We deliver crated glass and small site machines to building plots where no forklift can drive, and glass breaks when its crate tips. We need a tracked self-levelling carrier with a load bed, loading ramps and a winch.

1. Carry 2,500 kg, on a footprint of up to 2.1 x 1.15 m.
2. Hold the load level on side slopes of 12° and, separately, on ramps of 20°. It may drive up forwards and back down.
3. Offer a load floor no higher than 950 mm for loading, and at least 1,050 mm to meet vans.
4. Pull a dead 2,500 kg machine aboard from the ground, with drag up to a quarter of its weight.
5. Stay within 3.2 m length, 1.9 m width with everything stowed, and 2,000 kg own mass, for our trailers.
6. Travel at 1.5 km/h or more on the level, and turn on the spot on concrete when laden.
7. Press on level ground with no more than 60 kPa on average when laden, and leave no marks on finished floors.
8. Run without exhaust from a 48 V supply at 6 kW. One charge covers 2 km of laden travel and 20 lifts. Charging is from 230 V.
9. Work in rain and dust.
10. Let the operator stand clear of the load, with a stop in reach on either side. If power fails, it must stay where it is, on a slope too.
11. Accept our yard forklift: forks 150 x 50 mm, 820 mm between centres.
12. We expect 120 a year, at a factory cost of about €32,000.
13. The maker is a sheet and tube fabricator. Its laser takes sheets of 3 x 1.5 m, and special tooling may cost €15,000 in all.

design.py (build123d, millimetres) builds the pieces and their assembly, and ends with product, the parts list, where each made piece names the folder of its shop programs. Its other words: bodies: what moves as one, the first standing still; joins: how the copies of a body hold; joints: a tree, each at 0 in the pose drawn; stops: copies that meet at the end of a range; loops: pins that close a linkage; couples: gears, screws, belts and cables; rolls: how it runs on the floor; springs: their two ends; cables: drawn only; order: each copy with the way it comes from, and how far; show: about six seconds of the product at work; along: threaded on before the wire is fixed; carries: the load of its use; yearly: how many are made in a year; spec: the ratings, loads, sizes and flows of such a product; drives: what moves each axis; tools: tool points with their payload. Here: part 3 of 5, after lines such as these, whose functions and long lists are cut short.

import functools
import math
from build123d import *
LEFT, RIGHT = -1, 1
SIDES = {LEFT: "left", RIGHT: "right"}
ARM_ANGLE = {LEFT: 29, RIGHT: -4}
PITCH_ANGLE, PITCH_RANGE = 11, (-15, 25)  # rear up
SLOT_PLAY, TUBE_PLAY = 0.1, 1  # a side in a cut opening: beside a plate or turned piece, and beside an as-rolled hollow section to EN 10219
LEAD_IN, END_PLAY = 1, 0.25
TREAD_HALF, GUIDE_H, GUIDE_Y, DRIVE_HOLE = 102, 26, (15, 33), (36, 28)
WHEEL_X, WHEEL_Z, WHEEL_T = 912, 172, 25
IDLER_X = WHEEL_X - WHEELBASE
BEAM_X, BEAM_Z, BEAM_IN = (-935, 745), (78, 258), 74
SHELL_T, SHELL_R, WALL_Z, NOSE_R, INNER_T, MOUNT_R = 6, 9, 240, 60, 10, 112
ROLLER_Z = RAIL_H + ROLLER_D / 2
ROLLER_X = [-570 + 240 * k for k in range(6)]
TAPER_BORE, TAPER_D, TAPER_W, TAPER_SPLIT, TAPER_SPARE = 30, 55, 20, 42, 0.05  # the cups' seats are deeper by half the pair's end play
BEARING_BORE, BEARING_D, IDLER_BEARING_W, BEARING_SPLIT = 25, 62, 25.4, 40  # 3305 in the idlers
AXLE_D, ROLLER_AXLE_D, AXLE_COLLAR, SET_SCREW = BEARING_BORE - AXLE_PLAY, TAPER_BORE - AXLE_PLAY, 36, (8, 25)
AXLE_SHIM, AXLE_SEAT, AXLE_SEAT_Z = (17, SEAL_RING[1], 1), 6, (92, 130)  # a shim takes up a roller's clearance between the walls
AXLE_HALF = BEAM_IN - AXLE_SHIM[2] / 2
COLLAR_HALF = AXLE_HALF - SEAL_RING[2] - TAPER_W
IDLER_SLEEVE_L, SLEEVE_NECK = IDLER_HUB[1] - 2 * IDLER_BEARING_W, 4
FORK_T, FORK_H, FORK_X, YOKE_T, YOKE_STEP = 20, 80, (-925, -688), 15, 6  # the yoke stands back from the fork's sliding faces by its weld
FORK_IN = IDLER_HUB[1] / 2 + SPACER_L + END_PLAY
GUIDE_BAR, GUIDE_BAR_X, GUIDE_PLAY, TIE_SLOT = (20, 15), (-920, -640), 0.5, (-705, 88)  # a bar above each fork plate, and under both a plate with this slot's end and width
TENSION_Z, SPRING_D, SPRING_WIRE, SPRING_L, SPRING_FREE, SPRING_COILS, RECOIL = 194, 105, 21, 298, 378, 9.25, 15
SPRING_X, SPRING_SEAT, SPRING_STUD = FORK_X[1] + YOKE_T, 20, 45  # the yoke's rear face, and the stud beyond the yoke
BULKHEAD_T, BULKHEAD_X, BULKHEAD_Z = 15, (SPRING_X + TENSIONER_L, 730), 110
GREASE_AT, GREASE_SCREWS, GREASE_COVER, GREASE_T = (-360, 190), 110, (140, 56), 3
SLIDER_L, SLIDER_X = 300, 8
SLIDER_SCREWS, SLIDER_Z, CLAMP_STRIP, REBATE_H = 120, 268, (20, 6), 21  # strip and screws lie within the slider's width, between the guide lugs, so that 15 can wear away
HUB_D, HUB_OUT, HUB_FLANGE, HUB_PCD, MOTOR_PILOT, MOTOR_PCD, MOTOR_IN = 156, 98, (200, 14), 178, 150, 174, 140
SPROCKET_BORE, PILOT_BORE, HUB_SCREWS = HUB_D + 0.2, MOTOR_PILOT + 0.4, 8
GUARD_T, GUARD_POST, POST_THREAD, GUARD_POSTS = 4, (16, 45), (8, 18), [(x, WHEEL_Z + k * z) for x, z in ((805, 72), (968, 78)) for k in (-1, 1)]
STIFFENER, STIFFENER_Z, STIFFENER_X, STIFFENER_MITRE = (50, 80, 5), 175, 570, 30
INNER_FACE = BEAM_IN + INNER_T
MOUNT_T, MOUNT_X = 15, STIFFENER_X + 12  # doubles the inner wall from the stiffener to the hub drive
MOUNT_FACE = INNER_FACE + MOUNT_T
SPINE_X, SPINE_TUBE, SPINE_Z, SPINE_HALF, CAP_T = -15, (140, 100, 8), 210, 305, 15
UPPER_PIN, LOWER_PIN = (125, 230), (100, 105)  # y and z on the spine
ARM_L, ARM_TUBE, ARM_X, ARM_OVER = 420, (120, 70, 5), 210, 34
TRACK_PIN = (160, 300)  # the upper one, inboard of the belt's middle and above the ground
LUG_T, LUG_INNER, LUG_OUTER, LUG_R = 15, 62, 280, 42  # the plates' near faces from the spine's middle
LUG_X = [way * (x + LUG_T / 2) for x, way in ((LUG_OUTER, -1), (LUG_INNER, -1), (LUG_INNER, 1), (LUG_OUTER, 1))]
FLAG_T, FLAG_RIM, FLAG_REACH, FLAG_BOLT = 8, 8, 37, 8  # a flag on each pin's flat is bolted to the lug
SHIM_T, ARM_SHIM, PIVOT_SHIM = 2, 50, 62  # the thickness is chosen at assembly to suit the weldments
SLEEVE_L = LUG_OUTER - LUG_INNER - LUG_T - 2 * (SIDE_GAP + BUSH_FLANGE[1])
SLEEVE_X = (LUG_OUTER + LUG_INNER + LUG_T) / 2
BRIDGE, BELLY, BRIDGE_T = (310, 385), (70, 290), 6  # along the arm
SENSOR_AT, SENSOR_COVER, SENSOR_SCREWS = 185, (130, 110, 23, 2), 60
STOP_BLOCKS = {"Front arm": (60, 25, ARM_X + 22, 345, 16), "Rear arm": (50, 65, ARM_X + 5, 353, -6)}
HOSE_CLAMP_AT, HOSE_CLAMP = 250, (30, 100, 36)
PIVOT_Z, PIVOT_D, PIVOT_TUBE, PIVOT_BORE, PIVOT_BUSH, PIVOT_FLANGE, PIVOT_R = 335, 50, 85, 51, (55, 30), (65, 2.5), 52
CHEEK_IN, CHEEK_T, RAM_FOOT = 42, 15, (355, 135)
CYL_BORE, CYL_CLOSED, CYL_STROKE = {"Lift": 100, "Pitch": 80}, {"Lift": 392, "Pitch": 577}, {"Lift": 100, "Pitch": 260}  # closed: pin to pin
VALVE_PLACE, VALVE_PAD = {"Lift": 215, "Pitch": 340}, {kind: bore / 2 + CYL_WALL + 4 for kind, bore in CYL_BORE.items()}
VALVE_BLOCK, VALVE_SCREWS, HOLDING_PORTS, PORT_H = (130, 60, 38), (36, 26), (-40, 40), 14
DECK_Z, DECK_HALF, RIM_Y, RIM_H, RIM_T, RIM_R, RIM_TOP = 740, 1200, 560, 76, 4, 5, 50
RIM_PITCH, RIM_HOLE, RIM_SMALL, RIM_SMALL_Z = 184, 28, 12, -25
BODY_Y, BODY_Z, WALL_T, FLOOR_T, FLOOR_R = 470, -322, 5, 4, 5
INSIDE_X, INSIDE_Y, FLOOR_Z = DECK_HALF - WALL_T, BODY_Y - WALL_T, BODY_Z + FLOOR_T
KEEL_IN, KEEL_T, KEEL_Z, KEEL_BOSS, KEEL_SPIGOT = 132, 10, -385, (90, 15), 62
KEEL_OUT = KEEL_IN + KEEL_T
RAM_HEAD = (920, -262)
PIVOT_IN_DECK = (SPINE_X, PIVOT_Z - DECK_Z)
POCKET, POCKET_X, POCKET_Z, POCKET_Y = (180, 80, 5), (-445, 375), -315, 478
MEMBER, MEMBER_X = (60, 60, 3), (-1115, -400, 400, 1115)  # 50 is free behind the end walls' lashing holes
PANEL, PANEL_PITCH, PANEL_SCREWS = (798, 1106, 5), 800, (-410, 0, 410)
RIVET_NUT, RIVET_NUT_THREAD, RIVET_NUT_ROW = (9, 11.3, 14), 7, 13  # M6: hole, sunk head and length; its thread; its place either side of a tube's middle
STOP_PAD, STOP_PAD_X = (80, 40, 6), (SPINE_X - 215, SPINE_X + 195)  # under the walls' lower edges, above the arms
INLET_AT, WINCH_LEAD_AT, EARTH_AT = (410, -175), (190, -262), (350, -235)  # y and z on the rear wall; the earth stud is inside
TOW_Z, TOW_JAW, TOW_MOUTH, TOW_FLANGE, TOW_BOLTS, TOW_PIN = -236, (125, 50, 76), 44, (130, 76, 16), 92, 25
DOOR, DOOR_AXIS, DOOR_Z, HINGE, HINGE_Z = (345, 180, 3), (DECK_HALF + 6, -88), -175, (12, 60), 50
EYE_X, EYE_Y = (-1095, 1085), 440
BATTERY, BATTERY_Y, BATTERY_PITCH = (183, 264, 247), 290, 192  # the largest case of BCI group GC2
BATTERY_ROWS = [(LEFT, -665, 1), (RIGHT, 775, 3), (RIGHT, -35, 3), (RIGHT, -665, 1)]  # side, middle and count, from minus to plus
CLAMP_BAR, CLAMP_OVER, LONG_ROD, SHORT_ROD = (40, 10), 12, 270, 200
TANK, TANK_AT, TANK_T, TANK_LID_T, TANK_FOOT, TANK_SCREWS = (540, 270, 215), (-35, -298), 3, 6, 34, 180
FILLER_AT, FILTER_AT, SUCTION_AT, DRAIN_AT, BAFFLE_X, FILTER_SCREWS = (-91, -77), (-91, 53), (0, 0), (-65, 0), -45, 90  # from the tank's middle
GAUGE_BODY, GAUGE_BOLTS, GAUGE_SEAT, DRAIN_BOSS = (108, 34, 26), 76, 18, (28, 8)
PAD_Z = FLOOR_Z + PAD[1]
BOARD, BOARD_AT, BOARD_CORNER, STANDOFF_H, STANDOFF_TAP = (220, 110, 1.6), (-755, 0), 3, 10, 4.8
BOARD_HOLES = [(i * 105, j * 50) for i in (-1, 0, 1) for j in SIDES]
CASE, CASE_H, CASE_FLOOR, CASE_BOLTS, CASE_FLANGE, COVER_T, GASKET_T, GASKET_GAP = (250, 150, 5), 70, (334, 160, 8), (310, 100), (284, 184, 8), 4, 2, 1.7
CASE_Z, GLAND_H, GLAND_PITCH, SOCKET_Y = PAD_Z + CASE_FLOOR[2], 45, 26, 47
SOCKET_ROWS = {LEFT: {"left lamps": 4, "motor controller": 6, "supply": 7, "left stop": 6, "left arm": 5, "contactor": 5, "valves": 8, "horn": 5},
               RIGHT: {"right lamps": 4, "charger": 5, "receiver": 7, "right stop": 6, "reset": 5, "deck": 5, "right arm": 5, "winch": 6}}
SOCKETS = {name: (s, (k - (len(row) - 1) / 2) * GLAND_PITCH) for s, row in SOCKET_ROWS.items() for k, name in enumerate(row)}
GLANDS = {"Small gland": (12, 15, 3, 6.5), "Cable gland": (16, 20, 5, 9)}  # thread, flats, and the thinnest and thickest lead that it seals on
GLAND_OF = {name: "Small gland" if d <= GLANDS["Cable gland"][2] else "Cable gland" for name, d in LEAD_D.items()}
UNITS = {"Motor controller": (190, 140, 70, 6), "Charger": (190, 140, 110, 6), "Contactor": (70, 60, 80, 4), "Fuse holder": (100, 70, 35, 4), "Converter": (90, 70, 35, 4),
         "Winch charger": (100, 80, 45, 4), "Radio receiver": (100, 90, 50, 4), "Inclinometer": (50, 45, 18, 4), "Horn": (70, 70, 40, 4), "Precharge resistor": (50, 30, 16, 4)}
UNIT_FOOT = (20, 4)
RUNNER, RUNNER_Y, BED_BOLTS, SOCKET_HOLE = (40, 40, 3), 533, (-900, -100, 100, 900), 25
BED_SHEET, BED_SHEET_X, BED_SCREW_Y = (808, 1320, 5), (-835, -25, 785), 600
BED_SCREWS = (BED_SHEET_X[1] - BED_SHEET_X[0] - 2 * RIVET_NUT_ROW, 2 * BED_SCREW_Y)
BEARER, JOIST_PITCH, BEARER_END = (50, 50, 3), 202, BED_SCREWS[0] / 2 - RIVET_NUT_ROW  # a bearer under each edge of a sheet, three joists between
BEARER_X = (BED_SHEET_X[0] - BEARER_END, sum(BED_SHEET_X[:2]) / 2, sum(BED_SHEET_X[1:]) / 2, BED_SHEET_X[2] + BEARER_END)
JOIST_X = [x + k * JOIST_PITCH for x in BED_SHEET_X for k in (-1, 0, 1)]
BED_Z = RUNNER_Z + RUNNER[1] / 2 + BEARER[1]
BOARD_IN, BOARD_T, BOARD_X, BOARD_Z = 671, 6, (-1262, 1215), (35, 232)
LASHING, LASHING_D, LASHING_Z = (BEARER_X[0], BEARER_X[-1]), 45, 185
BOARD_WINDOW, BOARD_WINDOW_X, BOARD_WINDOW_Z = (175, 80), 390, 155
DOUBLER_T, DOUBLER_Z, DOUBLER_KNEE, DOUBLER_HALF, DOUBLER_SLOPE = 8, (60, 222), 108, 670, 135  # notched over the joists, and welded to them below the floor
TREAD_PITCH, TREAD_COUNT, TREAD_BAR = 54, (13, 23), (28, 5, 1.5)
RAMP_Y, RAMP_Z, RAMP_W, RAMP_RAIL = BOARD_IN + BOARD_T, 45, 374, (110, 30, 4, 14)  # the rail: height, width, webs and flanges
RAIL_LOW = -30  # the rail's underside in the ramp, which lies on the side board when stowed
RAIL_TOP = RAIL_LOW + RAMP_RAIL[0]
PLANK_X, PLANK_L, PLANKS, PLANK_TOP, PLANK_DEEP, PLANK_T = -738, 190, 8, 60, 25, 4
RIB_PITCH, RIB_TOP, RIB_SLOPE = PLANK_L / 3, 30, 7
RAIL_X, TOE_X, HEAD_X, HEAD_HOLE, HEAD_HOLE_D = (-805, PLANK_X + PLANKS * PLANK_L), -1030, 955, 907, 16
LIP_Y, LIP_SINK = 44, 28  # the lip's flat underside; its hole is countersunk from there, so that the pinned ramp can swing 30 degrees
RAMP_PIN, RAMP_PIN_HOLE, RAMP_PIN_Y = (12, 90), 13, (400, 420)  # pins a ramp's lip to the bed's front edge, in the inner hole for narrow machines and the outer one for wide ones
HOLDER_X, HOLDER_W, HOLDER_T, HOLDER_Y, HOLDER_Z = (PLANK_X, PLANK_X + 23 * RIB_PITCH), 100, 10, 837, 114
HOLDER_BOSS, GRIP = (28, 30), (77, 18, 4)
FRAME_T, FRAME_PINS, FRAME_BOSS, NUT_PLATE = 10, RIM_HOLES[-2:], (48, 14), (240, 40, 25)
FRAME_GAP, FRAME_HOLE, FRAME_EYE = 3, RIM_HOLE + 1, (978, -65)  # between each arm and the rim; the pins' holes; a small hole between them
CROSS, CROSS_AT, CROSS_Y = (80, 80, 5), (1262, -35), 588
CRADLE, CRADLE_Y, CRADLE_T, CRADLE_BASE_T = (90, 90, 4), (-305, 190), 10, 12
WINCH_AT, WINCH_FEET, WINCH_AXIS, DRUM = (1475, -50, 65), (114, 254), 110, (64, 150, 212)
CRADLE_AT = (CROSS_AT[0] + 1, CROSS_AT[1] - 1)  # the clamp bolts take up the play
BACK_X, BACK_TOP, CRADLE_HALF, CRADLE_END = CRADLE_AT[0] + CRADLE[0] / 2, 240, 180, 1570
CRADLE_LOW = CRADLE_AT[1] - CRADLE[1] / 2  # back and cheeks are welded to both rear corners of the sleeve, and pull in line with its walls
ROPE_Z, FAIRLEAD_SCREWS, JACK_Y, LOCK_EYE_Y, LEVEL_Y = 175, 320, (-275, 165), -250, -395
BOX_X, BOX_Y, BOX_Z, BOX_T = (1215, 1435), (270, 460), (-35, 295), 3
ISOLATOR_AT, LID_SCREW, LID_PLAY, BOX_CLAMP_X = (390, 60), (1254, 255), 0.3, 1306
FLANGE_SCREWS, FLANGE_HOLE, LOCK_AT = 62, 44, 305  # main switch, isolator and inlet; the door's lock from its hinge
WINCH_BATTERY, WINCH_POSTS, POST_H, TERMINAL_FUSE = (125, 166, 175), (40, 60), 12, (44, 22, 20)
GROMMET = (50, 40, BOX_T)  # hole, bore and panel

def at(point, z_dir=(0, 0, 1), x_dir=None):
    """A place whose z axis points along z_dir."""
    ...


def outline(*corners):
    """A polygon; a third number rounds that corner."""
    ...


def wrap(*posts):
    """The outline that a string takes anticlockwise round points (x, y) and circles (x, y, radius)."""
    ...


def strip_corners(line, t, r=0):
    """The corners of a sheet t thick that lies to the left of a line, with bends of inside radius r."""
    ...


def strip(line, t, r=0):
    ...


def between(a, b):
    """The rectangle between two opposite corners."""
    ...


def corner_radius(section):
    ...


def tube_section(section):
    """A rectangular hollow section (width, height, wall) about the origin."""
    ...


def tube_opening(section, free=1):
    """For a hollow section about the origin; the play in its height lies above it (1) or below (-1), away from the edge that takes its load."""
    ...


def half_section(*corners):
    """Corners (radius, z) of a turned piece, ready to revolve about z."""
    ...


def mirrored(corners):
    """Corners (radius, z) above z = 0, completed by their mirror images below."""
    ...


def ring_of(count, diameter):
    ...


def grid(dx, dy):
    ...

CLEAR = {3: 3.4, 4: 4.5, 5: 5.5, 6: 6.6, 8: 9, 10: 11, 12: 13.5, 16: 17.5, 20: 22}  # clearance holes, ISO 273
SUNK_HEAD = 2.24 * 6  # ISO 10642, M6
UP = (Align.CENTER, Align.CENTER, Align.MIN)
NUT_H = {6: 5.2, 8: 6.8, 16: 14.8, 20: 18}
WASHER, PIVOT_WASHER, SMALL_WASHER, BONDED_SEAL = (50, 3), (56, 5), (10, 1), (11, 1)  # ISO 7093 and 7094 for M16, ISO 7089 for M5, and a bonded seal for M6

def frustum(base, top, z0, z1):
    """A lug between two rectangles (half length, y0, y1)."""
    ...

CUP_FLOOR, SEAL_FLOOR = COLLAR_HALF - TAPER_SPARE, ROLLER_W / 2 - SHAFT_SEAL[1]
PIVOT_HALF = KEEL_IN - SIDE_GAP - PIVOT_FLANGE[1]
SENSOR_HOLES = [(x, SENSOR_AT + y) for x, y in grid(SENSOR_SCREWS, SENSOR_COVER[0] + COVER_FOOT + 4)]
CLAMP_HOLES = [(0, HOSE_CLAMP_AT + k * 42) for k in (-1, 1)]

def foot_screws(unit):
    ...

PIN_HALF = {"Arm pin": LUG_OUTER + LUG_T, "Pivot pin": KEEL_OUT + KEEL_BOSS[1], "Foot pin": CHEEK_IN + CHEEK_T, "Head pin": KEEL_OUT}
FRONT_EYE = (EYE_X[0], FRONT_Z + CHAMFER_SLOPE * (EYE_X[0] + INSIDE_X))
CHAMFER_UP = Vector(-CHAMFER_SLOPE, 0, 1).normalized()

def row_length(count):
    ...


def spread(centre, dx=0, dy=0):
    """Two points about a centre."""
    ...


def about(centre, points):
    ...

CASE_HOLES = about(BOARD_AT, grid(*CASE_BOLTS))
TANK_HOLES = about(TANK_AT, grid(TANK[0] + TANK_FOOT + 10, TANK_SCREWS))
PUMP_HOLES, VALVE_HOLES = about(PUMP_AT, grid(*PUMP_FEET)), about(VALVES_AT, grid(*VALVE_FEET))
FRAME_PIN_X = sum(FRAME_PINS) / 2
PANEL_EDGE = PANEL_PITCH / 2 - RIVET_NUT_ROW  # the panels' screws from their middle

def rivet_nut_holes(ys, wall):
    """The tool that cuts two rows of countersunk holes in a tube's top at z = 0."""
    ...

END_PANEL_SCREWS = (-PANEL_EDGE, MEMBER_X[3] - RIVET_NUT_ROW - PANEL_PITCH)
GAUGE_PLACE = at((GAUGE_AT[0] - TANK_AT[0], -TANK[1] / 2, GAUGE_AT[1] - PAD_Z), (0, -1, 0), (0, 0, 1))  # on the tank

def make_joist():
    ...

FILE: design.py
def make_bearer():
    """A joist with holes for the sheets' rivet nuts; the front one uses those for the ramps' pins."""
    with BuildPart() as bearer:
        add(make_joist())
        add(rivet_nut_holes((-BED_SCREW_Y, BED_SCREW_Y), BEARER[2]), mode=Mode.SUBTRACT)
        with Locations(*[(0, s * y) for s in SIDES for y in RAMP_PIN_Y]):
            Hole(RAMP_PIN_HOLE / 2)
    return bearer.part


def make_side_board():
    with BuildPart() as board:
        with BuildSketch(Plane.XZ):
            add(outline((BOARD_X[0], BOARD_Z[0], 20), (BOARD_X[1], BOARD_Z[0], 20), (BOARD_X[1], BOARD_Z[1], 48), (BOARD_X[0], BOARD_Z[1], 48)))
            with Locations(*[(x, LASHING_Z) for x in LASHING]):
                Circle(LASHING_D / 2, mode=Mode.SUBTRACT)
            with Locations(*spread((0, BOARD_WINDOW_Z), 2 * BOARD_WINDOW_X)):
                RectangleRounded(*BOARD_WINDOW, 8, mode=Mode.SUBTRACT)
        extrude(amount=BOARD_T / 2, both=True)
    return board.part


def joist_notches(xs):
    half = BEARER[0] / 2 + TUBE_PLAY
    return [between((x - half, 0), (x + half, BED_Z + SLOT_PLAY)) for x in xs]


def make_middle_doubler():
    """Inside the board, round its two strap windows."""
    with BuildPart() as doubler:
        with BuildSketch(Plane.XZ):
            add(outline((-DOUBLER_HALF, DOUBLER_Z[0]), (DOUBLER_HALF, DOUBLER_Z[0]), (DOUBLER_HALF, DOUBLER_KNEE), (DOUBLER_HALF - DOUBLER_SLOPE, DOUBLER_Z[1]),
                        (DOUBLER_SLOPE - DOUBLER_HALF, DOUBLER_Z[1]), (-DOUBLER_HALF, DOUBLER_KNEE)))
            add(joist_notches([*BEARER_X, *JOIST_X]), mode=Mode.SUBTRACT)
            with Locations(*spread((0, BOARD_WINDOW_Z), 2 * BOARD_WINDOW_X)):
                RectangleRounded(*BOARD_WINDOW, 8, mode=Mode.SUBTRACT)
        extrude(amount=DOUBLER_T / 2, both=True)
    return doubler.part


def make_end_doubler():
    """Inside the board, round a lashing hole at x = 0."""
    with BuildPart() as doubler:
        with BuildSketch(Plane.XZ):
            add(outline((-50 - DOUBLER_SLOPE, DOUBLER_Z[0]), (38, DOUBLER_Z[0]), (38, DOUBLER_Z[1], 37), (-50, DOUBLER_Z[1]), (-50 - DOUBLER_SLOPE, DOUBLER_KNEE)))
            add(joist_notches((0, JOIST_X[-1] - BEARER_X[-1])), mode=Mode.SUBTRACT)
            with Locations((0, LASHING_Z)):
                Circle(LASHING_D / 2, mode=Mode.SUBTRACT)
        extrude(amount=DOUBLER_T / 2, both=True)
    return doubler.part


def tread_bars():
    """(x, y, angle) of each raised bar of the bed's floor."""
    columns, rows = TREAD_COUNT
    return [((i - (columns - 1) / 2) * TREAD_PITCH, (j - (rows - 1) / 2) * TREAD_PITCH, 45 if (i + j) % 2 else 135) for j in range(rows) for i in range(columns)]


def make_bed_sheet():
    """Tread plate; its bars are embossed, and stand further apart than rolled ones"""
    length, width, h = TREAD_BAR
    bar = frustum((length / 2 + h, -width / 2 - h, width / 2 + h), (length / 2, -width / 2, width / 2), 0, h)
    with BuildPart() as sheet:
        Box(*BED_SHEET, align=UP)
        with Locations(*[(x, y, BED_SHEET[2]) for x, y in grid(*BED_SCREWS)]):
            CounterSinkHole(CLEAR[6] / 2, SUNK_HEAD / 2, counter_sink_angle=90)
        with Locations(*[(-BEARER_END, s * y) for s in SIDES for y in RAMP_PIN_Y]):
            Hole(RAMP_PIN_HOLE / 2)
    bars = [[Pos(x, y, z) * Rot(0, 0, a) * bar for x, y, a in tread_bars()] for z in (BED_SHEET[2], 0)]
    return sheet.part.fuse(*bars[0]).cut(*bars[1])


def make_ramp_holder():
    bottom = RAMP_Z - HOLDER_T
    with BuildPart() as holder:
        with BuildSketch(Plane.YZ):
            add(strip([(RAMP_Y, bottom), (HOLDER_Y, bottom), (HOLDER_Y, HOLDER_Z)], HOLDER_T, 1.5 * HOLDER_T))
        extrude(amount=HOLDER_W / 2, both=True)
        with BuildSketch(Plane.XZ.offset(-HOLDER_Y)), Locations((0, HOLDER_Z)):
            Circle(HOLDER_W / 2)
        extrude(amount=HOLDER_T)
        with Locations(at((0, HOLDER_Y, HOLDER_Z), (0, 1, 0))):
            Hole(CLEAR[12] / 2, HOLDER_T)
    return holder.part


def make_holder_boss():
    with BuildPart() as boss:
        Cylinder(HOLDER_BOSS[0] / 2, HOLDER_BOSS[1], align=UP)
        chamfer(boss.edges().filter_by(GeomType.CIRCLE), LEAD_IN)
        Hole(6)
    return boss.part


TOMMY_L = 100


def make_tommy_screw():
    """DIN 6304, M12; the tip is at z = 0."""
    with BuildPart() as screw:
        Cylinder(6, TOMMY_L, align=UP)
        with Locations((0, 0, TOMMY_L + 10)):
            Cylinder(9, 20)
            Cylinder(5, 100, rotation=(0, 90, 0))
    return screw.part


RAIL_SECTION = [(y, k * RAMP_RAIL[1] / 2) for y, k in ((RAIL_LOW, -1), (RAIL_TOP, -1), (RAIL_TOP, 1), (RAIL_LOW, 1))]
RAIL_HOLLOW = [(y + math.copysign(RAMP_RAIL[3], (RAIL_LOW + RAIL_TOP) / 2 - y), z - math.copysign(RAMP_RAIL[2], z)) for y, z in RAIL_SECTION]


def make_ramp_rail():
    """Hollow extrusion with heavy flanges. In a ramp, x runs along it, y upward from 30 above the rails' underside and z across from its middle."""
    with BuildPart() as rail:
        with BuildSketch(Plane.YZ.offset(RAIL_X[0])):
            add(outline(*RAIL_SECTION))
            add(outline(*RAIL_HOLLOW), mode=Mode.SUBTRACT)
        extrude(amount=RAIL_X[1] - RAIL_X[0])
    return rail.part


RAIL_TOE = [(TOE_X, 0), (RAIL_X[0], RAIL_LOW), (RAIL_X[0], RAIL_TOP), (TOE_X, 14)]
PLANK_W = RAMP_W - 2 * RAMP_RAIL[1]


def make_rail_toe():
    with BuildPart() as toe:
        with BuildSketch():
            add(outline(*RAIL_TOE))
        extrude(amount=RAMP_RAIL[1] / 2, both=True)
    return toe.part


def groove(x, rear_top, front_top):
    """The line of the groove between a rib at x and the next one toward the toe."""
    a, b = x - RIB_TOP / 2, x - RIB_PITCH + RIB_TOP / 2
    return [(a, rear_top), (a - RIB_SLOPE, rear_top - PLANK_DEEP), (b + RIB_SLOPE, front_top - PLANK_DEEP), (b, front_top)]


PLANK_SHEET = strip_corners([(PLANK_L, PLANK_TOP), *[p for k in range(3) for p in groove(PLANK_L - k * RIB_PITCH, PLANK_TOP, PLANK_TOP)], (0, PLANK_TOP)], PLANK_T)
SEAM_RIDGE, TOP_CORNERS = ((8, 0), (10, 1.5), (12, 0)), len(PLANK_SHEET) // 2 - 1  # a rough ridge runs along each side of a seam
PLANK_SECTION = [PLANK_SHEET[0], *[(PLANK_L - x, PLANK_TOP + y) for x, y in SEAM_RIDGE], *PLANK_SHEET[1:TOP_CORNERS], *[(x, PLANK_TOP + y) for x, y in SEAM_RIDGE[::-1]], *PLANK_SHEET[TOP_CORNERS:]]
TOE_SECTION = strip_corners([(PLANK_X, PLANK_TOP), *groove(PLANK_X, PLANK_TOP, PLANK_TOP), *groove(PLANK_X - RIB_PITCH, PLANK_TOP - 2, 51), *groove(PLANK_X - 2 * RIB_PITCH, 44, 36), (TOE_X + 2, 10)], PLANK_T)

HEAD_SECTION = [(HEAD_X, LIP_Y + 5), (848, PLANK_TOP), (838, 46), (818, 46), (806, 74), (RAIL_X[1], 74), (RAIL_X[1], RAIL_LOW + 5), (790, RAIL_LOW + 5), (800, 28), (842, 28), (852, LIP_Y), (HEAD_X, LIP_Y)]


def profile(corners, width):
    """A length of an aluminium extrusion."""
    with BuildPart() as length:
        with BuildSketch():
            add(outline(*corners))
        extrude(amount=width / 2, both=True)
    return length.part


def make_ramp_plank():
    return profile(PLANK_SECTION, PLANK_W)


def make_ramp_toe():
    return profile(TOE_SECTION, PLANK_W)


def make_ramp_head():
    """The lip, which lies flat on the bed and tapers on top."""
    with BuildPart() as head:
        add(profile(HEAD_SECTION, RAMP_W))
        with Locations(at((HEAD_HOLE, LIP_Y, 0), (0, -1, 0))):
            CounterSinkHole(HEAD_HOLE_D / 2, LIP_SINK / 2, counter_sink_angle=90)
    return head.part


def make_ramp_grip():
    """Bridges one groove at the ramp's point of balance."""
    with BuildPart() as grip:
        with BuildSketch():
            SlotOverall(*GRIP[:2])
        extrude(amount=GRIP[2])
    return grip.part


# ================================================================ winch frame

def make_frame_arm():
    z, end = -RIM_H / 2, CROSS_AT[0] + 60
    with BuildPart() as arm:
        with BuildSketch(Plane.XZ):
            add(outline((FRAME_PINS[0] - 42, z - 42, 40), (DECK_HALF - 50, z - 42), (DECK_HALF, z - 60), (end, z - 60, 18), (end, z + 60, 18), (DECK_HALF, z + 60), (DECK_HALF - 50, z + 42), (FRAME_PINS[0] - 42, z + 42, 40)))
            with Locations(*[(x, z) for x in FRAME_PINS]):
                Circle(FRAME_HOLE / 2, mode=Mode.SUBTRACT)
            with Locations(FRAME_EYE):
                Circle(4, mode=Mode.SUBTRACT)
            with Locations(CROSS_AT):
                add(tube_opening(CROSS), mode=Mode.SUBTRACT)
        extrude(amount=FRAME_T / 2, both=True)
    return arm.part


def make_frame_boss():
    with BuildPart() as boss:
        Cylinder(FRAME_BOSS[0] / 2, FRAME_BOSS[1], align=UP)
        Hole(FRAME_HOLE / 2)
    return boss.part


PIN_GRIP, PIN_SHANK, PIN_HEAD, LEVER = FRAME_BOSS[1] + FRAME_T + FRAME_GAP + RIM_T, RIM_HOLE - 0.5, (34, 22), (10, 85)
PIN_TIP, PIN_RELIEF = (20, 29), (16.4, 4)


def make_frame_pin():
    """Passes the arm and the rim, and screws into the nut plate until its shoulder seats; its head begins at z = 0."""
    r, head, screw, neck, tip = PIN_SHANK / 2, PIN_HEAD[0] / 2, PIN_TIP[0] / 2, PIN_RELIEF[0] / 2, -PIN_GRIP - PIN_TIP[1]
    with BuildPart() as bolt:
        revolve(half_section((0, tip), (screw - 2, tip), (screw, tip + 2), (screw, -PIN_GRIP - PIN_RELIEF[1]), (neck, -PIN_GRIP - PIN_RELIEF[1]), (neck, -PIN_GRIP), (r - 1, -PIN_GRIP), (r, 1 - PIN_GRIP),
                             (r, 0), (head, 0), (head, PIN_HEAD[1] - 2), (head - 2, PIN_HEAD[1]), (0, PIN_HEAD[1])), Axis.Z)
        with Locations((0, 0, PIN_HEAD[1] / 2)):
            Cylinder(LEVER[0] / 2, PIN_HEAD[0], rotation=(0, 90, 0), mode=Mode.SUBTRACT)
    return bolt.part


def make_pin_lever():
    """A dowel pin, ISO 2338."""
    with BuildPart() as lever:
        Cylinder(LEVER[0] / 2, LEVER[1], align=UP)
    return lever.part


def make_cross_tube():
    with BuildPart() as tube:
        with BuildSketch(Plane.XZ):
            add(tube_section(CROSS))
        extrude(amount=CROSS_Y, both=True)
        with Locations((0, LOCK_EYE_Y, CROSS[1] / 2)):
            Hole(CLEAR[10] / 2, CROSS[2])
    return tube.part


def make_tube_plug():
    with BuildPart() as plug:
        with BuildSketch():
            RectangleRounded(*CROSS[:2], corner_radius(CROSS))
        extrude(amount=6)
        fillet(plug.edges().group_by(Axis.Z)[-1], 3)
        with BuildSketch():
            RectangleRounded(CROSS[0] - 2 * CROSS[2], CROSS[1] - 2 * CROSS[2], 3)
            Rectangle(CROSS[0] - 2 * CROSS[2] - 6, CROSS[1] - 2 * CROSS[2] - 6, mode=Mode.SUBTRACT)
        extrude(amount=-16)
    return plug.part


def make_level():
    with BuildPart() as level:
        revolve(half_section((0, 0), (32, 0), (35, 6), (35, 12, 3), (0, 12)), Axis.Z)
    return level.part


def make_cradle_sleeve():
    """Slides on the cross tube; two bolts clamp it, and an eye bolt locks it."""
    with BuildPart() as tube:
        with BuildSketch(Plane.XZ.offset(-CRADLE_Y[1])):
            add(tube_section(CRADLE))
        extrude(amount=CRADLE_Y[1] - CRADLE_Y[0])
        with Locations(*[at((CRADLE[0] / 2, y, 0), (1, 0, 0)) for y in JACK_Y]):
            Hole(CLEAR[16] / 2, CRADLE[2])
        with Locations((CROSS_AT[0] - CRADLE_AT[0], LOCK_EYE_Y, CRADLE[1] / 2)):
            Hole(CLEAR[10] / 2, CRADLE[2])
    return tube.part


def make_cradle_cheek():
    shelf = WINCH_AT[2] + 28
    with BuildPart() as cheek:
        with BuildSketch(Plane.XZ):
            add(outline((BACK_X, CRADLE_LOW), (BACK_X + 35, CRADLE_LOW), (BACK_X + 105, -12), (CRADLE_END, 27, 10), (CRADLE_END, shelf, 10), (BACK_X + 85, shelf, 20), (BACK_X + 72, BACK_TOP, 20), (BACK_X, BACK_TOP)))
        extrude(amount=CRADLE_T / 2, both=True)
    return cheek.part


CRADLE_W = 2 * CRADLE_HALF - CRADLE_T


def make_cradle_back():
    """Carries the fairlead."""
    with BuildPart() as back:
        with BuildSketch(Plane.YZ):
            add(between((-CRADLE_W / 2, CRADLE_LOW), (CRADLE_W / 2, BACK_TOP)))
            with Locations((0, ROPE_Z)):
                SlotOverall(DRUM[2] + 20, 60, mode=Mode.SUBTRACT)
                with GridLocations(FAIRLEAD_SCREWS, 0, 2, 1):
                    Circle(5, mode=Mode.SUBTRACT)
        extrude(amount=CRADLE_T)
    return back.part


def make_cradle_base():
    with BuildPart() as base:
        with BuildSketch():
            add(between((BACK_X + CRADLE_T, -CRADLE_W / 2), (CRADLE_END - 8, CRADLE_W / 2)))
            with Locations(*about((WINCH_AT[0], 0), grid(*WINCH_FEET))):
                Circle(CLEAR[10] / 2, mode=Mode.SUBTRACT)
        extrude(amount=-CRADLE_BASE_T)
    return base.part


def make_winch_frame():
    """End frames and tie bars; on the left the motor, with its ribbed cap and the contactor box on it; on the right the gearbox, with its clutch lever."""
    inner, axis = DRUM[2] / 2 + 1, Axis((0, 0, WINCH_AXIS), (0, 1, 0))
    with BuildPart() as winch:
        for y in (inner + 38, -inner):
            with BuildSketch(Plane.XZ.offset(-y)):
                add(outline((-74, 0), (74, 0), (80, WINCH_AXIS + 82, 30), (-80, WINCH_AXIS + 82, 30)))
            extrude(amount=38)
        with Locations((-63, 0, WINCH_AXIS + 65), (63, 0, WINCH_AXIS + 65)):
            Cylinder(7, 2 * inner, rotation=(90, 0, 0))
        with BuildSketch(Plane.XY.offset(WINCH_AXIS)):
            add(outline((0, -300), (58, -300, 8), (62, -270), (58, -268), (58, -inner - 38), (20, -inner - 38), (20, inner + 38), (76, inner + 38), (76, 205), (60, 212), (56, 262, 14), (0, 262)))
        revolve(axis=axis)
        with BuildSketch(Plane.XZ.offset(150)):
            add(outline((-58, WINCH_AXIS + 62), (-20, WINCH_AXIS + 50), (20, WINCH_AXIS + 50), (58, WINCH_AXIS + 62), (52, WINCH_AXIS + 160, 18), (-52, WINCH_AXIS + 160, 18)))
        extrude(amount=130)
        with Locations((0, -300, WINCH_AXIS - 44), (0, -300, WINCH_AXIS + 44), *[(x, 208, WINCH_AXIS + z) for x, z in ring_of(8, 136)]):
            Cylinder(5, 10, rotation=(90, 0, 0))
        with Locations(*[(k * 63, y, WINCH_AXIS + 65) for k in (-1, 1) for y in (-inner - 38, inner + 38)], *[(k * 36, y, WINCH_AXIS + 76) for k in (-1, 1) for y in (-280, -150)]):
            Cylinder(6, 8, rotation=(90, 0, 0))
        with BuildSketch(Plane.XZ.offset(272)), Locations((0, WINCH_AXIS)), PolarLocations(58, 9, 150, 270):
            Rectangle(10, 5)
        extrude(amount=20)
        with Locations((0, -215, WINCH_AXIS + 160)):
            Box(44, 70, 6, align=UP)
        with Locations((0, 236, WINCH_AXIS + 50)):
            Cylinder(13, 26, align=UP)
            with Locations((-14, 0, 26)):
                Box(60, 16, 10, align=UP)
        with Locations(*grid(*WINCH_FEET)):
            Cylinder(5, 24, align=UP, mode=Mode.SUBTRACT)
    return winch.part


def make_winch_drum():
    """With the rope wound on."""
    with BuildPart() as drum:
        revolve(half_section(*mirrored([(20.05, DRUM[2] / 2), (DRUM[1] / 2, DRUM[2] / 2), (DRUM[1] / 2, DRUM[2] / 2 - 6), (DRUM[0] / 2 + 22, DRUM[2] / 2 - 6)])), Axis.Z)
    return drum.part


def make_fairlead():
    """Four rollers on bolts in a frame; z points forward, x across."""
    with BuildPart() as fairlead:
        Box(FAIRLEAD_SCREWS + 26, 110, 5, align=UP)
        Box(DRUM[2], 40, 5, align=UP, mode=Mode.SUBTRACT)
        with GridLocations(0, 106, 1, 2):
            Box(290, 4, 64, align=UP)
        with Locations((0, -34, 20), (0, 34, 20)):
            Cylinder(16, 230, rotation=(0, 90, 0))
            Cylinder(5, 290, rotation=(0, 90, 0))
        with BuildSketch(Plane.YZ.offset(143), Plane.YZ.offset(-151)), Locations((-34, 20), (34, 20)):
            RegularPolygon(8, 6, major_radius=False)
        extrude(amount=8)
        with BuildSketch(Plane.XZ.offset(55), Plane.XZ.offset(-61)), Locations((-124, 46), (124, 46)):
            RegularPolygon(8, 6, major_radius=False)
        extrude(amount=6)
        with Locations((-124, 0, 46), (124, 0, 46)):
            Cylinder(16, 104, rotation=(90, 0, 0))
        with GridLocations(FAIRLEAD_SCREWS, 0, 2, 1):
            Hole(CLEAR[10] / 2)
    return fairlead.part


def make_hook():
    """Lies along x from its eye at the origin."""
    with BuildPart() as hook:
        with BuildSketch():
            add(wrap((0, 0, 14), (62, -4, 30)))
            Circle(7, mode=Mode.SUBTRACT)
            add(wrap((64, -2, 15), (36, 24, 9)), mode=Mode.SUBTRACT)
        extrude(amount=7, both=True)
    return hook.part


BOX_FLOOR, BOX_MID, BOX_W = CROSS_AT[1] + CROSS[1] / 2, sum(BOX_Y) / 2, BOX_Y[1] - BOX_Y[0] - 2 * BOX_T
BOX_TOP, BOX_LEADS = BOX_Z[1] - BOX_T, (1365, 255)


def make_box_shell():
    """Floor and rear wall of the winch's battery box."""
    with BuildPart() as shell:
        with BuildSketch(Plane.XZ):
            add(strip([(BOX_X[0] + BOX_T, BOX_FLOOR), (BOX_X[1], BOX_FLOOR), (BOX_X[1], BOX_TOP)], BOX_T, BOX_T + 1))
        extrude(amount=BOX_W / 2, both=True)
        with BuildSketch(Plane.YZ.offset(BOX_X[1])), Locations((ISOLATOR_AT[0] - BOX_MID, ISOLATOR_AT[1])):
            Circle(FLANGE_HOLE / 2)
            with GridLocations(FLANGE_SCREWS, 0, 2, 1):
                Circle(CLEAR[5] / 2)
        extrude(amount=-BOX_T, mode=Mode.SUBTRACT)
    return shell.part


def make_box_front():
    with BuildPart() as front:
        with BuildSketch(Plane.YZ):
            add(between((-BOX_W / 2, BOX_FLOOR), (BOX_W / 2, BOX_TOP)))
        extrude(amount=BOX_T)
    return front.part


def box_side(leads):
    back = CROSS_AT[0] + CROSS[0] / 2
    with BuildPart() as side:
        with BuildSketch(Plane.XZ):
            add(outline((BOX_X[0], BOX_FLOOR), (back, BOX_FLOOR), (back, BOX_Z[0]), (BOX_X[1], BOX_Z[0], 6), (BOX_X[1], BOX_TOP), (BOX_X[0], BOX_TOP)))
            with Locations(LID_SCREW):
                Circle(CLEAR[6] / 2, mode=Mode.SUBTRACT)
            if leads:
                with Locations(BOX_LEADS):
                    Circle(GROMMET[0] / 2, mode=Mode.SUBTRACT)
        extrude(amount=BOX_T / 2, both=True)
    return side.part


def make_box_inner_side():
    return box_side(leads=True)


def make_box_outer_side():
    return box_side(leads=False)


def make_box_lid():
    """Lies on the walls; a tab folds down inside each side, between two reliefs."""
    half, x, tab = BOX_W / 2 - LID_PLAY, LID_SCREW[0], 40
    with BuildPart() as lid:
        with BuildSketch(Plane.XY.offset(BOX_TOP)):
            add(between((BOX_X[0], -BOX_W / 2 - BOX_T), (BOX_X[1], BOX_W / 2 + BOX_T)))
            with Locations((x, -half), (x, half)):
                Rectangle(tab + 2 * BOX_T, 20, mode=Mode.SUBTRACT)
        extrude(amount=BOX_T)
        with BuildSketch(Plane.YZ.offset(x)):
            add(strip([(half, LID_SCREW[1] - 14), (half, BOX_Z[1]), (-half, BOX_Z[1]), (-half, LID_SCREW[1] - 14)], BOX_T, BOX_T + 1))
        extrude(amount=tab / 2, both=True)
        with Locations(at((x, 0, LID_SCREW[1]), (0, 1, 0))):
            Hole(CLEAR[6] / 2)
    return lid.part


def make_winch_battery():
    with BuildPart() as battery:
        Box(*WINCH_BATTERY, align=UP)
        fillet(battery.edges().filter_by(Axis.Z), 6)
        with Locations(*[(WINCH_POSTS[0], k * WINCH_POSTS[1], WINCH_BATTERY[2]) for k in (-1, 1)]):
            Cylinder(9, POST_H, align=UP)
        with Locations((*WINCH_POSTS, WINCH_BATTERY[2])):
            Cylinder(3, POST_H, align=UP, mode=Mode.SUBTRACT)
    return battery.part


def make_terminal_fuse():
    """Bolted on the plus post; the lead leaves its other end."""
    with BuildPart() as fuse:
        with Locations((-TERMINAL_FUSE[1] / 2, 0)):
            Box(*TERMINAL_FUSE, align=UP)
        Hole(CLEAR[6] / 2)
    return fuse.part


# ================================================================ where the links stand

X, Y, Z = Vector(1, 0, 0), Vector(0, 1, 0), Vector(0, 0, 1)


def point(frame, *p):
    return (frame * Pos(*p)).position


def direction(frame, way):
    return point(frame, way) - frame.position


def track_pin(side, pin, angle):
    """The outer end of the arm that starts at a spine pin."""
    return Vector(0, side * (pin[0] + ARM_L * math.cos(math.radians(angle))), pin[1] - ARM_L * math.sin(math.radians(angle)))


def lift_length(angle):
    return (track_pin(RIGHT, LOWER_PIN, angle) - Vector(0, *UPPER_PIN)).length


def deck_on_spine(angle):
    return Pos(SPINE_X, 0, PIVOT_Z) * Rot(0, -angle, 0) * Pos(-PIVOT_IN_DECK[0], 0, -PIVOT_IN_DECK[1])


def pitch_length(angle):
    return (point(deck_on_spine(angle), RAM_HEAD[0], 0, RAM_HEAD[1]) - Vector(RAM_FOOT[0], 0, RAM_FOOT[1])).length


TRACK_SHIFT = {s: track_pin(s, UPPER_PIN, ARM_ANGLE[s]) + Vector(0, s * TRACK_PIN[0], -TRACK_PIN[1]) for s in SIDES}
GAUGE = TRACK_SHIFT[RIGHT] - TRACK_SHIFT[LEFT]
LEAN = Rot(-math.degrees(math.atan2(GAUGE.Z, GAUGE.Y)), 0, 0)
SPINE = LEAN * Pos(-TRACK_SHIFT[RIGHT] - Y * TREAD_HALF)
TRACK = {s: SPINE * Pos(TRACK_SHIFT[s]) for s in SIDES}
DECK = SPINE * deck_on_spine(PITCH_ANGLE)
OUTWARD = {LEFT: Rot(0, 0, 180), RIGHT: Rot(0, 0, 0)}  # turns a piece that reaches toward +y to that side


def arm_frame(side, pin):
    return SPINE * Pos(SPINE_X, side * pin[0], pin[1]) * OUTWARD[side] * Rot(-ARM_ANGLE[side], 0, 0)


def cylinder_frame(base, tip, pin_axis):
    way = (tip - base).normalized()
    up = way.cross(pin_axis)
    return at(base, up if up.Z > 0 else -up, way)


UPPER_ARMS = {s: arm_frame(s, UPPER_PIN) for s in SIDES}
LOWER_ARMS = {s: arm_frame(s, LOWER_PIN) for s in SIDES}
LIFT_BARREL = {s: cylinder_frame(UPPER_ARMS[s].position, point(LOWER_ARMS[s], 0, ARM_L), X) for s in SIDES}
PITCH_BARREL = cylinder_frame(point(DECK, RAM_HEAD[0], 0, RAM_HEAD[1]), point(SPINE, RAM_FOOT[0], 0, RAM_FOOT[1]), direction(SPINE, Y))
DOOR_OPEN = 90
DOOR_FRAME = DECK * Pos(*DOOR_AXIS, DOOR_Z) * Rot(0, 0, DOOR_OPEN - 90)


# ================================================================ putting it together

PLACES, BODIES, JOINS, GROUPS = {}, {"spine": []}, [], []


class Bench:
    """Where a group is put together: records each copy's place and body, its joins, and the way it comes in."""

    def __init__(self, name, frame, body):
        self.name, self.frame, self.body, self.steps = name, frame, body, []

    def copy(self, piece, place, body=None):
        PLACES.setdefault(piece, []).append(self.frame * place)
        name = f"{piece}-{len(PLACES[piece])}"
        BODIES.setdefault(body or self.body, []).append(name)
        return name

    def step(self, names, way):
        """way: the move that takes the copies out again, or a list of such moves."""
        if isinstance(way, list):
            self.steps.append({"put": names, "path": [direction(self.frame, move) for move in way]})
        else:
            self.steps.append({"put": names, "from": direction(self.frame, way.normalized()), "travel": way.length})

    def put(self, piece, places, way, body=None, **joins):
        """One copy, or several in one step; weld=[...] or press=[...] joins each to those copies."""
        names = [self.copy(piece, place, body) for place in (places if isinstance(places, list) else [places])]
        self.step(names, way)
        JOINS.extend([name, other, kind] for kind, others in joins.items() for name in names for other in others)
        return names if isinstance(places, list) else names[0]

    def screws(self, piece, points, axis, way=None, **joins):
        """Screws, nuts or washers at points, with their z along axis."""
        return self.put(piece, [at(p, axis) for p in points], way or Vector(axis) * 120, **joins)

    def mount(self, group, way):
        GROUPS.append({"group": group.name, "steps": group.steps})
        self.step(["@" + group.name], way)


def fit_bearings(bench, kind, width, place, floor, spacer, wheel, wheel_body):
    """A bearing in each end of a wheel, floor from its middle, and the spacer on its inner ring."""
    for k in (-1, 1):
        seat = place * at((0, 0, k * floor), (0, 0, k))
        inner, outer = bench.copy(f"{kind} inner ring", seat), bench.copy(f"{kind} outer ring", seat, wheel_body)
        bench.step([inner, outer], direction(seat, Z * 60))
        bench.put(spacer, seat * Pos(0, 0, width), direction(seat, Z * 40))
        JOINS.append([outer, wheel, "press"])


def weld_beam(s):
    side, out, inward = SIDES[s], Y * s, OUTWARD[-s]
    beam = Bench(f"{side} beam", TRACK[s], f"{side} track")
    plate = beam.put("Beam plate", Pos(0, -s * (BEAM_IN + INNER_T / 2)), Z * 300)
    shell = beam.put(f"{side.title()} beam shell", Pos(), out * 300, weld=[plate])
    beam.put("Bulkhead", [Pos(x, 0) for x in BULKHEAD_X], Z * -250, weld=[plate, shell])
    for k, wall in ((-s, plate), (s, shell)):
        beam.put("Guide bar", Pos(sum(GUIDE_BAR_X) / 2, k * (BEAM_IN - GUIDE_BAR[0] / 2), WHEEL_Z + GUIDE_PLAY + (FORK_H + GUIDE_BAR[1]) / 2), X * -300, weld=[wall])
        beam.put("Axle seat", Pos(0, k * (BEAM_IN - AXLE_SEAT / 2)), Z * -120, weld=[wall])
    beam.put("Nose tie", Pos(0, 0, WHEEL_Z - GUIDE_PLAY - FORK_H / 2), Z * -120, weld=[plate, shell])
    tube = beam.put("Stiffener", inward * Pos(0, INNER_FACE, STIFFENER_Z), out * -120, weld=[plate])
    mitre = math.radians(STIFFENER_MITRE)
    for k in (-1, 1):
        cap = inward * at((k * (STIFFENER_X - STIFFENER[0] / 2 * math.tan(mitre)), INNER_FACE + STIFFENER[0] / 2, STIFFENER_Z), (k * math.cos(mitre), math.sin(mitre), 0), Y)
        beam.put("Stiffener cap", cap, out * -120, weld=[tube])
    beam.put("Track lug", [Pos(SPINE_X + x, 0) * inward for x in LUG_X], out * -200, weld=[plate, tube])
    beam.put("Slider strip", Pos(SLIDER_X, -s * (WHEEL_T - CLAMP_STRIP[1]) / 2), Z * 80, weld=[shell])
    mount = beam.put("Mount plate", Pos(0, -s * (INNER_FACE + MOUNT_T / 2)), out * -120, weld=[plate])
    beam.screws("Guard post", [(x, -s * MOUNT_FACE, z) for x, z in GUARD_POSTS], -out, weld=[mount])
    return beam


def build_idler(s):
    side = SIDES[s]
    centre, tensioner = at((IDLER_X, 0, WHEEL_Z), Y), f"{side} tensioner"
    wheel = Bench(f"{side} idler wheel", TRACK[s], f"{side} fork")
    hub = wheel.put("Idler hub", centre, Y * 100, f"{side} idler")
    wheel.put("Idler disc", centre, Y * 100, f"{side} idler", weld=[hub])
    wheel.put("Idler sleeve", centre, Y * 100)
    fit_bearings(wheel, "Idler bearing", IDLER_BEARING_W, centre, IDLER_SLEEVE_L / 2, "Spacer", hub, f"{side} idler")

    fork = Bench(f"{side} idler", TRACK[s], f"{side} fork")
    yoke, plates = fork.put("Yoke", Pos(SPRING_X, 0), Z * 100), {k: k * (FORK_IN + FORK_T / 2) for k in (-1, 1)}
    for k, y in plates.items():
        fork.put("Fork plate", Pos(0, y), Y * 60 * k, weld=[yoke])
    seat = at((SPRING_X, 0, TENSION_Z), X, (0, s * SPRING_D / 2, GREASE_AT[1] - TENSION_Z))
    fork.put("Recoil spring", seat, X * 220, tensioner)
    fork.step([fork.copy("Tensioner", seat, tensioner), fork.copy("Tensioner ram", seat, f"{side} track")], X * 380)
    for k in (0, 1):  # a press holds the spring at its fitted length while nut and lock nut go on
        fork.put("Nut M20", at((SPRING_X - YOKE_T - k * NUT_H[20], 0, TENSION_Z), -X), X * -260, tensioner)
    fork.mount(wheel, X * -300)
    fork.put("Idler axle", centre, Y * 200)
    fork.screws("Set screw M8x25", [(IDLER_X, y, WHEEL_Z + AXLE_D / 2 + SET_SCREW[1]) for y in plates.values()], Z)
    return fork


def build_track(s):
    side, out = SIDES[s], Y * s
    unit = Bench(f"{side} track", TRACK[s], f"{side} track")
    unit.mount(weld_beam(s), Z * 400)
    unit.mount(build_idler(s), X * -800)
    unit.put("Nut M20", at((BULKHEAD_X[0] + BULKHEAD_T, 0, TENSION_Z), X), [X * 50, Z * -200])
    for k, x in enumerate(ROLLER_X, 1):
        name, centre = f"{side} roller {k}", at((x, s * (AXLE_HALF - BEAM_IN), ROLLER_Z), Y)
        roller = Bench(name, TRACK[s], unit.body)
        roller.put("Roller axle", centre, Y * 200)
        wheel = roller.put("Roller", centre, Y * 200, name)
        fit_bearings(roller, "Bearing", TAPER_W, centre, COLLAR_HALF, "Seal ring", wheel, name)
        for way in (out, -out):
            roller.screws("Shaft seal", [centre.position + way * SEAL_FLOOR], way, way * 40, body=name, press=[wheel])
        roller.screws("Axle shim", [centre.position + out * AXLE_HALF], out)
        unit.mount(roller, Z * -160)
    for way, face in ((out, BEAM_IN + SHELL_T), (-out, INNER_FACE)):
        unit.screws("Washer M16", [Vector(x, 0, ROLLER_Z) + way * face for x in ROLLER_X], way)
        unit.screws("Bolt M16x35", [Vector(x, 0, ROLLER_Z) + way * (face + WASHER[1]) for x in ROLLER_X], way, way * 160)

    hub = at((WHEEL_X, 0, WHEEL_Z), out)
    unit.step([unit.copy("Drive motor", hub), unit.copy("Drive hub", hub, f"{side} sprocket")], out * 300)
    unit.screws("Cap screw M10x40", [point(hub, x, y, -MOUNT_FACE) for x, y in ring_of(HUB_SCREWS, MOTOR_PCD)], -out)
    unit.put("Sprocket", at((WHEEL_X, 0, WHEEL_Z), -Y), out * 160, f"{side} sprocket")
    unit.screws("Cap screw M10x40", [point(hub, x, y, WHEEL_T / 2) for x, y in ring_of(HUB_SCREWS, HUB_PCD)], out, out * 140, body=f"{side} sprocket")
    guard = MOUNT_FACE + GUARD_POST[1]
    unit.put("Motor guard", Pos(0, -s * (guard + GUARD_T / 2)), out * -120)
    unit.screws("Bolt M8x16", [(x, -s * (guard + GUARD_T), z) for x, z in GUARD_POSTS], -out)

    unit.put("Slider", Pos(SLIDER_X, 0) * OUTWARD[s], out * 100)
    unit.screws("Sunk screw M6x25", [(SLIDER_X + k * SLIDER_SCREWS, s * WHEEL_T / 2, SLIDER_Z) for k in (-1, 0, 1)], out)
    unit.put("Grease cover", at((GREASE_AT[0], s * (BEAM_IN + SHELL_T), GREASE_AT[1]), out), out * 60)
    unit.screws("Bolt M6x10", [(x, s * (BEAM_IN + SHELL_T + GREASE_T), z) for x, z in spread(GREASE_AT, GREASE_SCREWS)], out)
    unit.steps.append({"put": [unit.copy("Belt", Pos())], "in_place": "wound"})
    return unit


def weld_spine():
    spine = Bench("spine", SPINE, "spine")
    tube = spine.put("Spine tube", Pos(SPINE_X, 0, SPINE_Z), Z * 300)
    plates = [spine.put("Cross plate", Pos(SPINE_X + x, 0), X * math.copysign(400, x), weld=[tube]) for x in sorted(LUG_X, key=abs)]
    caps = [spine.put("Spine cap", Pos(SPINE_X + k * (SPINE_HALF + CAP_T / 2), 0, SPINE_Z), X * 60 * k, weld=[tube]) for k in (-1, 1)]
    cheeks = spine.put("Cheek", [Pos(0, s * (CHEEK_IN + CHEEK_T / 2)) for s in SIDES], Z * 350, weld=[tube, caps[1], *plates[:2], plates[3]])
    pivot = spine.put("Pivot tube", at((SPINE_X, 0, PIVOT_Z), Y), Y * 320, weld=cheeks)
    for s in SIDES:
        spine.put("Pivot bush", at((SPINE_X, s * PIVOT_HALF, PIVOT_Z), Y * -s), Y * 100 * s, press=[pivot])
    return spine


def weld_arms(s, upper):
    """A front and a rear arm, tied by a plate."""
    name = f"{SIDES[s]} {'upper' if upper else 'lower'} arms"
    arms = Bench(name, (UPPER_ARMS if upper else LOWER_ARMS)[s], name)
    tubes, sleeves = [], []
    for k, piece in ((-s, "Front arm"), (s, "Rear arm")):
        tubes.append(arms.put(piece if upper else "Lower arm", Pos(k * ARM_X, 0), Z * 150))
        if upper:
            _, _, x, y, _ = STOP_BLOCKS[piece]
            arms.put("Diaphragm", Pos(k * ARM_X, y, ARM_TUBE[1] / 2 - ARM_TUBE[2]), Y * 200, weld=tubes[-1:])
            arms.put("Stop block" if k == -s else "Rear block", Pos(k * x, y, ARM_TUBE[1] / 2) * OUTWARD[s], Z * 100, weld=tubes[-1:])
        sleeves += [(k, y, arms.put("Arm sleeve", at((k * SLEEVE_X, y, 0), X), X * 260 * k, weld=tubes[-1:])) for y in (0, ARM_L)]
    if upper:
        arms.put("Arm bridge", Pos(0, 0, ARM_TUBE[1] / 2), Z * 60, weld=tubes)
    else:
        arms.put("Belly plate", Pos(0, 0, -ARM_TUBE[1] / 2 - BRIDGE_T), Z * -60, weld=tubes)
    for end in (-1, 1):
        bushes = [arms.copy("Arm bush", at((k * SLEEVE_X + end * SLEEVE_L / 2, y, 0), X * -end)) for k, y, _ in sleeves]
        arms.step(bushes, [X * 40 * end, Z * 100])
        JOINS.extend([bush, sleeve, "press"] for bush, (_, _, sleeve) in zip(bushes, sleeves))
    if upper:
        top, front, rear = ARM_TUBE[1] / 2, -s * ARM_X, s * ARM_X
        fit_unit(arms, "Inclinometer", Pos(front, SENSOR_AT, top) * Rot(0, 0, 90), Z * 80)
        arms.put("Sensor cover", Pos(front, SENSOR_AT, top) * Rot(0, 0, 90), Z * 80)
        arms.screws("Cap screw M5x8", [(front + x, y, top + SENSOR_COVER[3]) for x, y in SENSOR_HOLES], Z)
        arms.put("Hose clamp", Pos(rear, HOSE_CLAMP_AT, top), Z * 80)
        arms.screws("Cap screw M5x45", [(rear + x, y, top + HOSE_CLAMP[2]) for x, y in CLAMP_HOLES], Z)
    return arms


def fit_unit(bench, name, place, way):
    """A sealed unit and its two screws."""
    bench.put(name, place, way)
    screw = {4: "Cap screw M4x8", 6: "Cap screw M6x12"}[UNITS[name][3]]
    bench.screws(screw, [point(place, x, 0, UNIT_FOOT[1]) for x in foot_screws(name)], direction(place, Z), way)


def fit_cylinder(bench, kind, frame, length, bodies, way):
    ram = Bench(f"{bodies[0]} with valve", frame, bodies[0])
    ram.step([ram.copy(f"{kind} barrel", Pos()), ram.copy(f"{kind} rod", Pos(length - CYL_CLOSED[kind], 0), bodies[1])], Z * 200)
    pad = Pos(VALVE_PLACE[kind], 0, VALVE_PAD[kind])
    ram.put("Holding valve", pad, Z * 80)
    ram.screws("Cap screw M6x45", [point(pad, x, y, VALVE_BLOCK[2]) for x, y in grid(*VALVE_SCREWS)], Z)
    bench.mount(ram, way)


def fit_pin(bench, piece, centre, axis, tail, body, way=None, flag="Pin flag", washer=("Washer M16", WASHER[1])):
    """A pin with its head toward axis; a washer and bolt hold its flag on it, and a second bolt holds the flag's tail."""
    place, top = at(centre, axis, tail), PIN_HALF[piece] + FLAG_T
    bench.put(piece, place, way or axis * (2 * top + 100), body)
    for part, x, z in ((flag, 0, top - FLAG_T), (washer[0], 0, top), ("Bolt M16x25", 0, top + washer[1]), ("Bolt M8x20", FLAG_REACH, top)):
        bench.put(part, place * Pos(x, 0, z), [axis * 45, way[1]] if way else axis * 100, body)


def fit_arm_pin(bench, centre, other, along, body):
    """A shim between each outer lug and its bush, slid in along the arm; then the pin, whose flag points at the other pin."""
    bench.screws("Arm shim", [centre + X * (k * (LUG_OUTER - SHIM_T / 2) - SHIM_T / 2) for k in (-1, 1)], X, along * 120, body=body)
    fit_pin(bench, "Arm pin", centre, -X, other - centre, body)


BATTERY_RODS = [p for s, middle, count in BATTERY_ROWS for p in spread((middle, s * BATTERY_Y), row_length(count) + 2 * CLAMP_OVER)]
BOX_RODS = spread((BOX_CLAMP_X, BOX_MID), WINCH_BATTERY[0] + 2 * CLAMP_OVER)
PANEL_SCREW_X = [k * x for k in SIDES for x in (PANEL_EDGE, *[PANEL_PITCH + x for x in END_PANEL_SCREWS])]
BED_SCREW_X = [x + k * BED_SCREWS[0] / 2 for x in BED_SHEET_X for k in (-1, 1)]


def fit_rivet_nuts(bench, tubes, tube_xs, xs, ys, z):
    """Set after painting, wherever a screw meets one of the tubes."""
    for tube, middle in zip(tubes, tube_xs):
        bench.screws("Rivet nut", [(x, y, z) for x in xs if abs(x - middle) < 2 * RIVET_NUT_ROW for y in ys], Z, crimp=[tube])

def weld_body():
    body = Bench("body", DECK, "deck")
    keels = body.put("Keel", [Pos(0, s * (KEEL_IN + KEEL_T / 2)) for s in SIDES], Z * 500)
    pockets = body.put("Fork pocket", [Pos(x, 0, POCKET_Z) for x in POCKET_X], Y * 1000, weld=keels)
    front = body.put("Front floor", Pos(), Z * -250, weld=[*keels, pockets[0]])
    floors = {}
    for s, keel, (middle, rear) in zip(SIDES, keels, (("Tank floor", "Pump floor"), ("Battery floor", "Rear floor"))):
        floors[s] = [front, body.put(middle, Pos(), Z * -200, weld=[keel, *pockets]), body.put(rear, Pos(), Z * -250, weld=[keel, pockets[1]])]
        body.put("Keel boss", at((PIVOT_IN_DECK[0], s * KEEL_OUT, PIVOT_IN_DECK[1]), Y * s), [Y * 40 * s, Z * -120], weld=[keel])
        body.screws("Weld nut M10", [(EYE_X[1], s * EYE_Y, FLOOR_Z)], Z, Z * 300, weld=floors[s][2:])
        body.screws("Weld nut M10", [Vector(FRONT_EYE[0], s * EYE_Y, FRONT_EYE[1]) + CHAMFER_UP * FLOOR_T], CHAMFER_UP, Z * 300, weld=[front])
    for s, x, count in BATTERY_ROWS:
        body.put("Long frame" if count > 1 else "Short frame", Pos(x, s * BATTERY_Y, FLOOR_Z), Z * 300, weld=[floors[s][sum(x > pocket for pocket in POCKET_X)]])
    for holes, floor in zip((CASE_HOLES, TANK_HOLES, PUMP_HOLES + VALVE_HOLES), floors[LEFT]):
        body.put("Pad", [Pos(*p, FLOOR_Z) for p in holes], Z * 300, weld=[floor])
    walls = [body.put(f"{SIDES[s].title()} wall", Pos(0, s * (BODY_Y - WALL_T / 2)), Y * 100 * s, weld=floors[s] + pockets) for s in SIDES]
    for s, wall in zip(SIDES, walls):
        body.put("Stop pad", [Pos(x, s * (BODY_Y - STOP_PAD[1] / 2), BODY_Z) for x in STOP_PAD_X], Z * -60, weld=[wall, floors[s][1]])
    members = body.put("Cross member", [Pos(x, 0) for x in MEMBER_X], Z * 120, weld=keels + walls)
    ends = [body.put(piece, Pos(k * (DECK_HALF - WALL_T / 2), 0), X * 100 * k, weld=keels + walls) for k, piece in ((-1, "Front wall"), (1, "Rear wall"))]
    body.put("Tow plate", at((INSIDE_X, 0, TOW_Z), -X), [X * -20, Z * -150], weld=[*keels, ends[1]])
    body.screws("Earth stud", [(INSIDE_X, *EARTH_AT)], -X, [X * -25, Z * 300], weld=ends[1:])
    for s, wall in zip(SIDES, walls):
        rim = Bench(f"{SIDES[s]} rim", DECK, "deck")
        channel = rim.put("Rim", OUTWARD[s], Z * 100)
        rim.screws("Weld nut M10", [(x, s * RUNNER_Y, -RIM_T) for x in BED_BOLTS], -Z, [Z * -10, Y * -100 * s], weld=[channel])
        rim.put("Nut plate", at((FRAME_PIN_X, s * (RIM_Y - RIM_T), -RIM_H / 2), Y * -s), Y * -120 * s, weld=[channel])
        body.mount(rim, Y * 150 * s)
        JOINS.extend([channel, other, "weld"] for other in [wall, *ends, *members])
    body.put("Hinge pin", [Pos(*DOOR_AXIS, DOOR_Z + k * HINGE_Z) for k in (-1, 1)], X * 60, weld=ends[1:])
    fit_rivet_nuts(body, members, MEMBER_X, PANEL_SCREW_X, PANEL_SCREWS, 0)
    return body


def weld_tank():
    tank = Bench("tank", DECK * Pos(*TANK_AT, PAD_Z), "deck")
    shell, gauge_bolts = tank.put("Tank shell", Pos(), Z * 300), spread((0, 0), GAUGE_BOLTS)
    tank.put("Tank baffle", Pos(BAFFLE_X, 0), Z * 250, weld=[shell])
    tank.screws("Weld nut M10", [point(GAUGE_PLACE, *p, -TANK_T) for p in gauge_bolts], Y, [Y * 20, Z * 250], weld=[shell])
    tank.screws("Drain boss", [(*DRAIN_AT, 0)], -Z, weld=[shell])
    ends = [tank.put("Tank end", OUTWARD[k], X * 80 * k, weld=[shell]) for k in SIDES]
    lid, top, rearward = tank.put("Tank lid", Pos(0, 0, TANK[2]), Z * 60, weld=[shell, *ends]), TANK[2] + TANK_LID_T, Rot(0, 0, 90)
    tank.put("Filler", Pos(*FILLER_AT, top), Z * 80, weld=[lid])
    tank.put("Suction pipe", Pos(*SUCTION_AT, top) * rearward, Z * 260, weld=[lid])
    tank.put("Return filter", Pos(*FILTER_AT, top) * rearward, Z * 220)
    for piece, z in (("Bonded seal", top + 8), ("Bolt M6x16", top + 8 + BONDED_SEAL[1])):
        tank.screws(piece, [(x, y, z) for x, y in spread(FILTER_AT, dy=FILTER_SCREWS)], Z)
    tank.screws("Drain plug", [(*DRAIN_AT, -DRAIN_BOSS[1])], -Z)
    tank.put("Level gauge", GAUGE_PLACE, Y * -60)
    tank.screws("Gauge bolt", [point(GAUGE_PLACE, *p, GAUGE_SEAT) for p in gauge_bolts], -Y)
    return tank


def build_case():
    """The control board in its case, still open."""
    case = Bench("control case", DECK * Pos(*BOARD_AT, CASE_Z), "deck")
    floor = case.put("Case floor", Pos(0, 0, -CASE_FLOOR[2]), Z * 100)
    wall = case.put("Case wall", Pos(), Z * 100, weld=[floor])
    case.put("Case flange", Pos(0, 0, CASE_H), Z * 40, weld=[wall])
    case.screws("Standoff", [(*p, 0) for p in BOARD_HOLES], Z)
    case.put("Control board", Pos(0, 0, STANDOFF_H), Z * 120)
    case.screws("Cap screw M3x6", [(*p, STANDOFF_H + BOARD[2]) for p in BOARD_HOLES], Z)
    for s, row in SOCKET_ROWS.items():
        for gland in GLANDS:
            case.screws(gland, [(SOCKETS[name][1], s * CASE[1] / 2, GLAND_H) for name in row if GLAND_OF[name] == gland], Y * s)
    return case


def on_wall(s, x, z, out=0):
    return Vector(x, s * (BODY_Y + out), z)
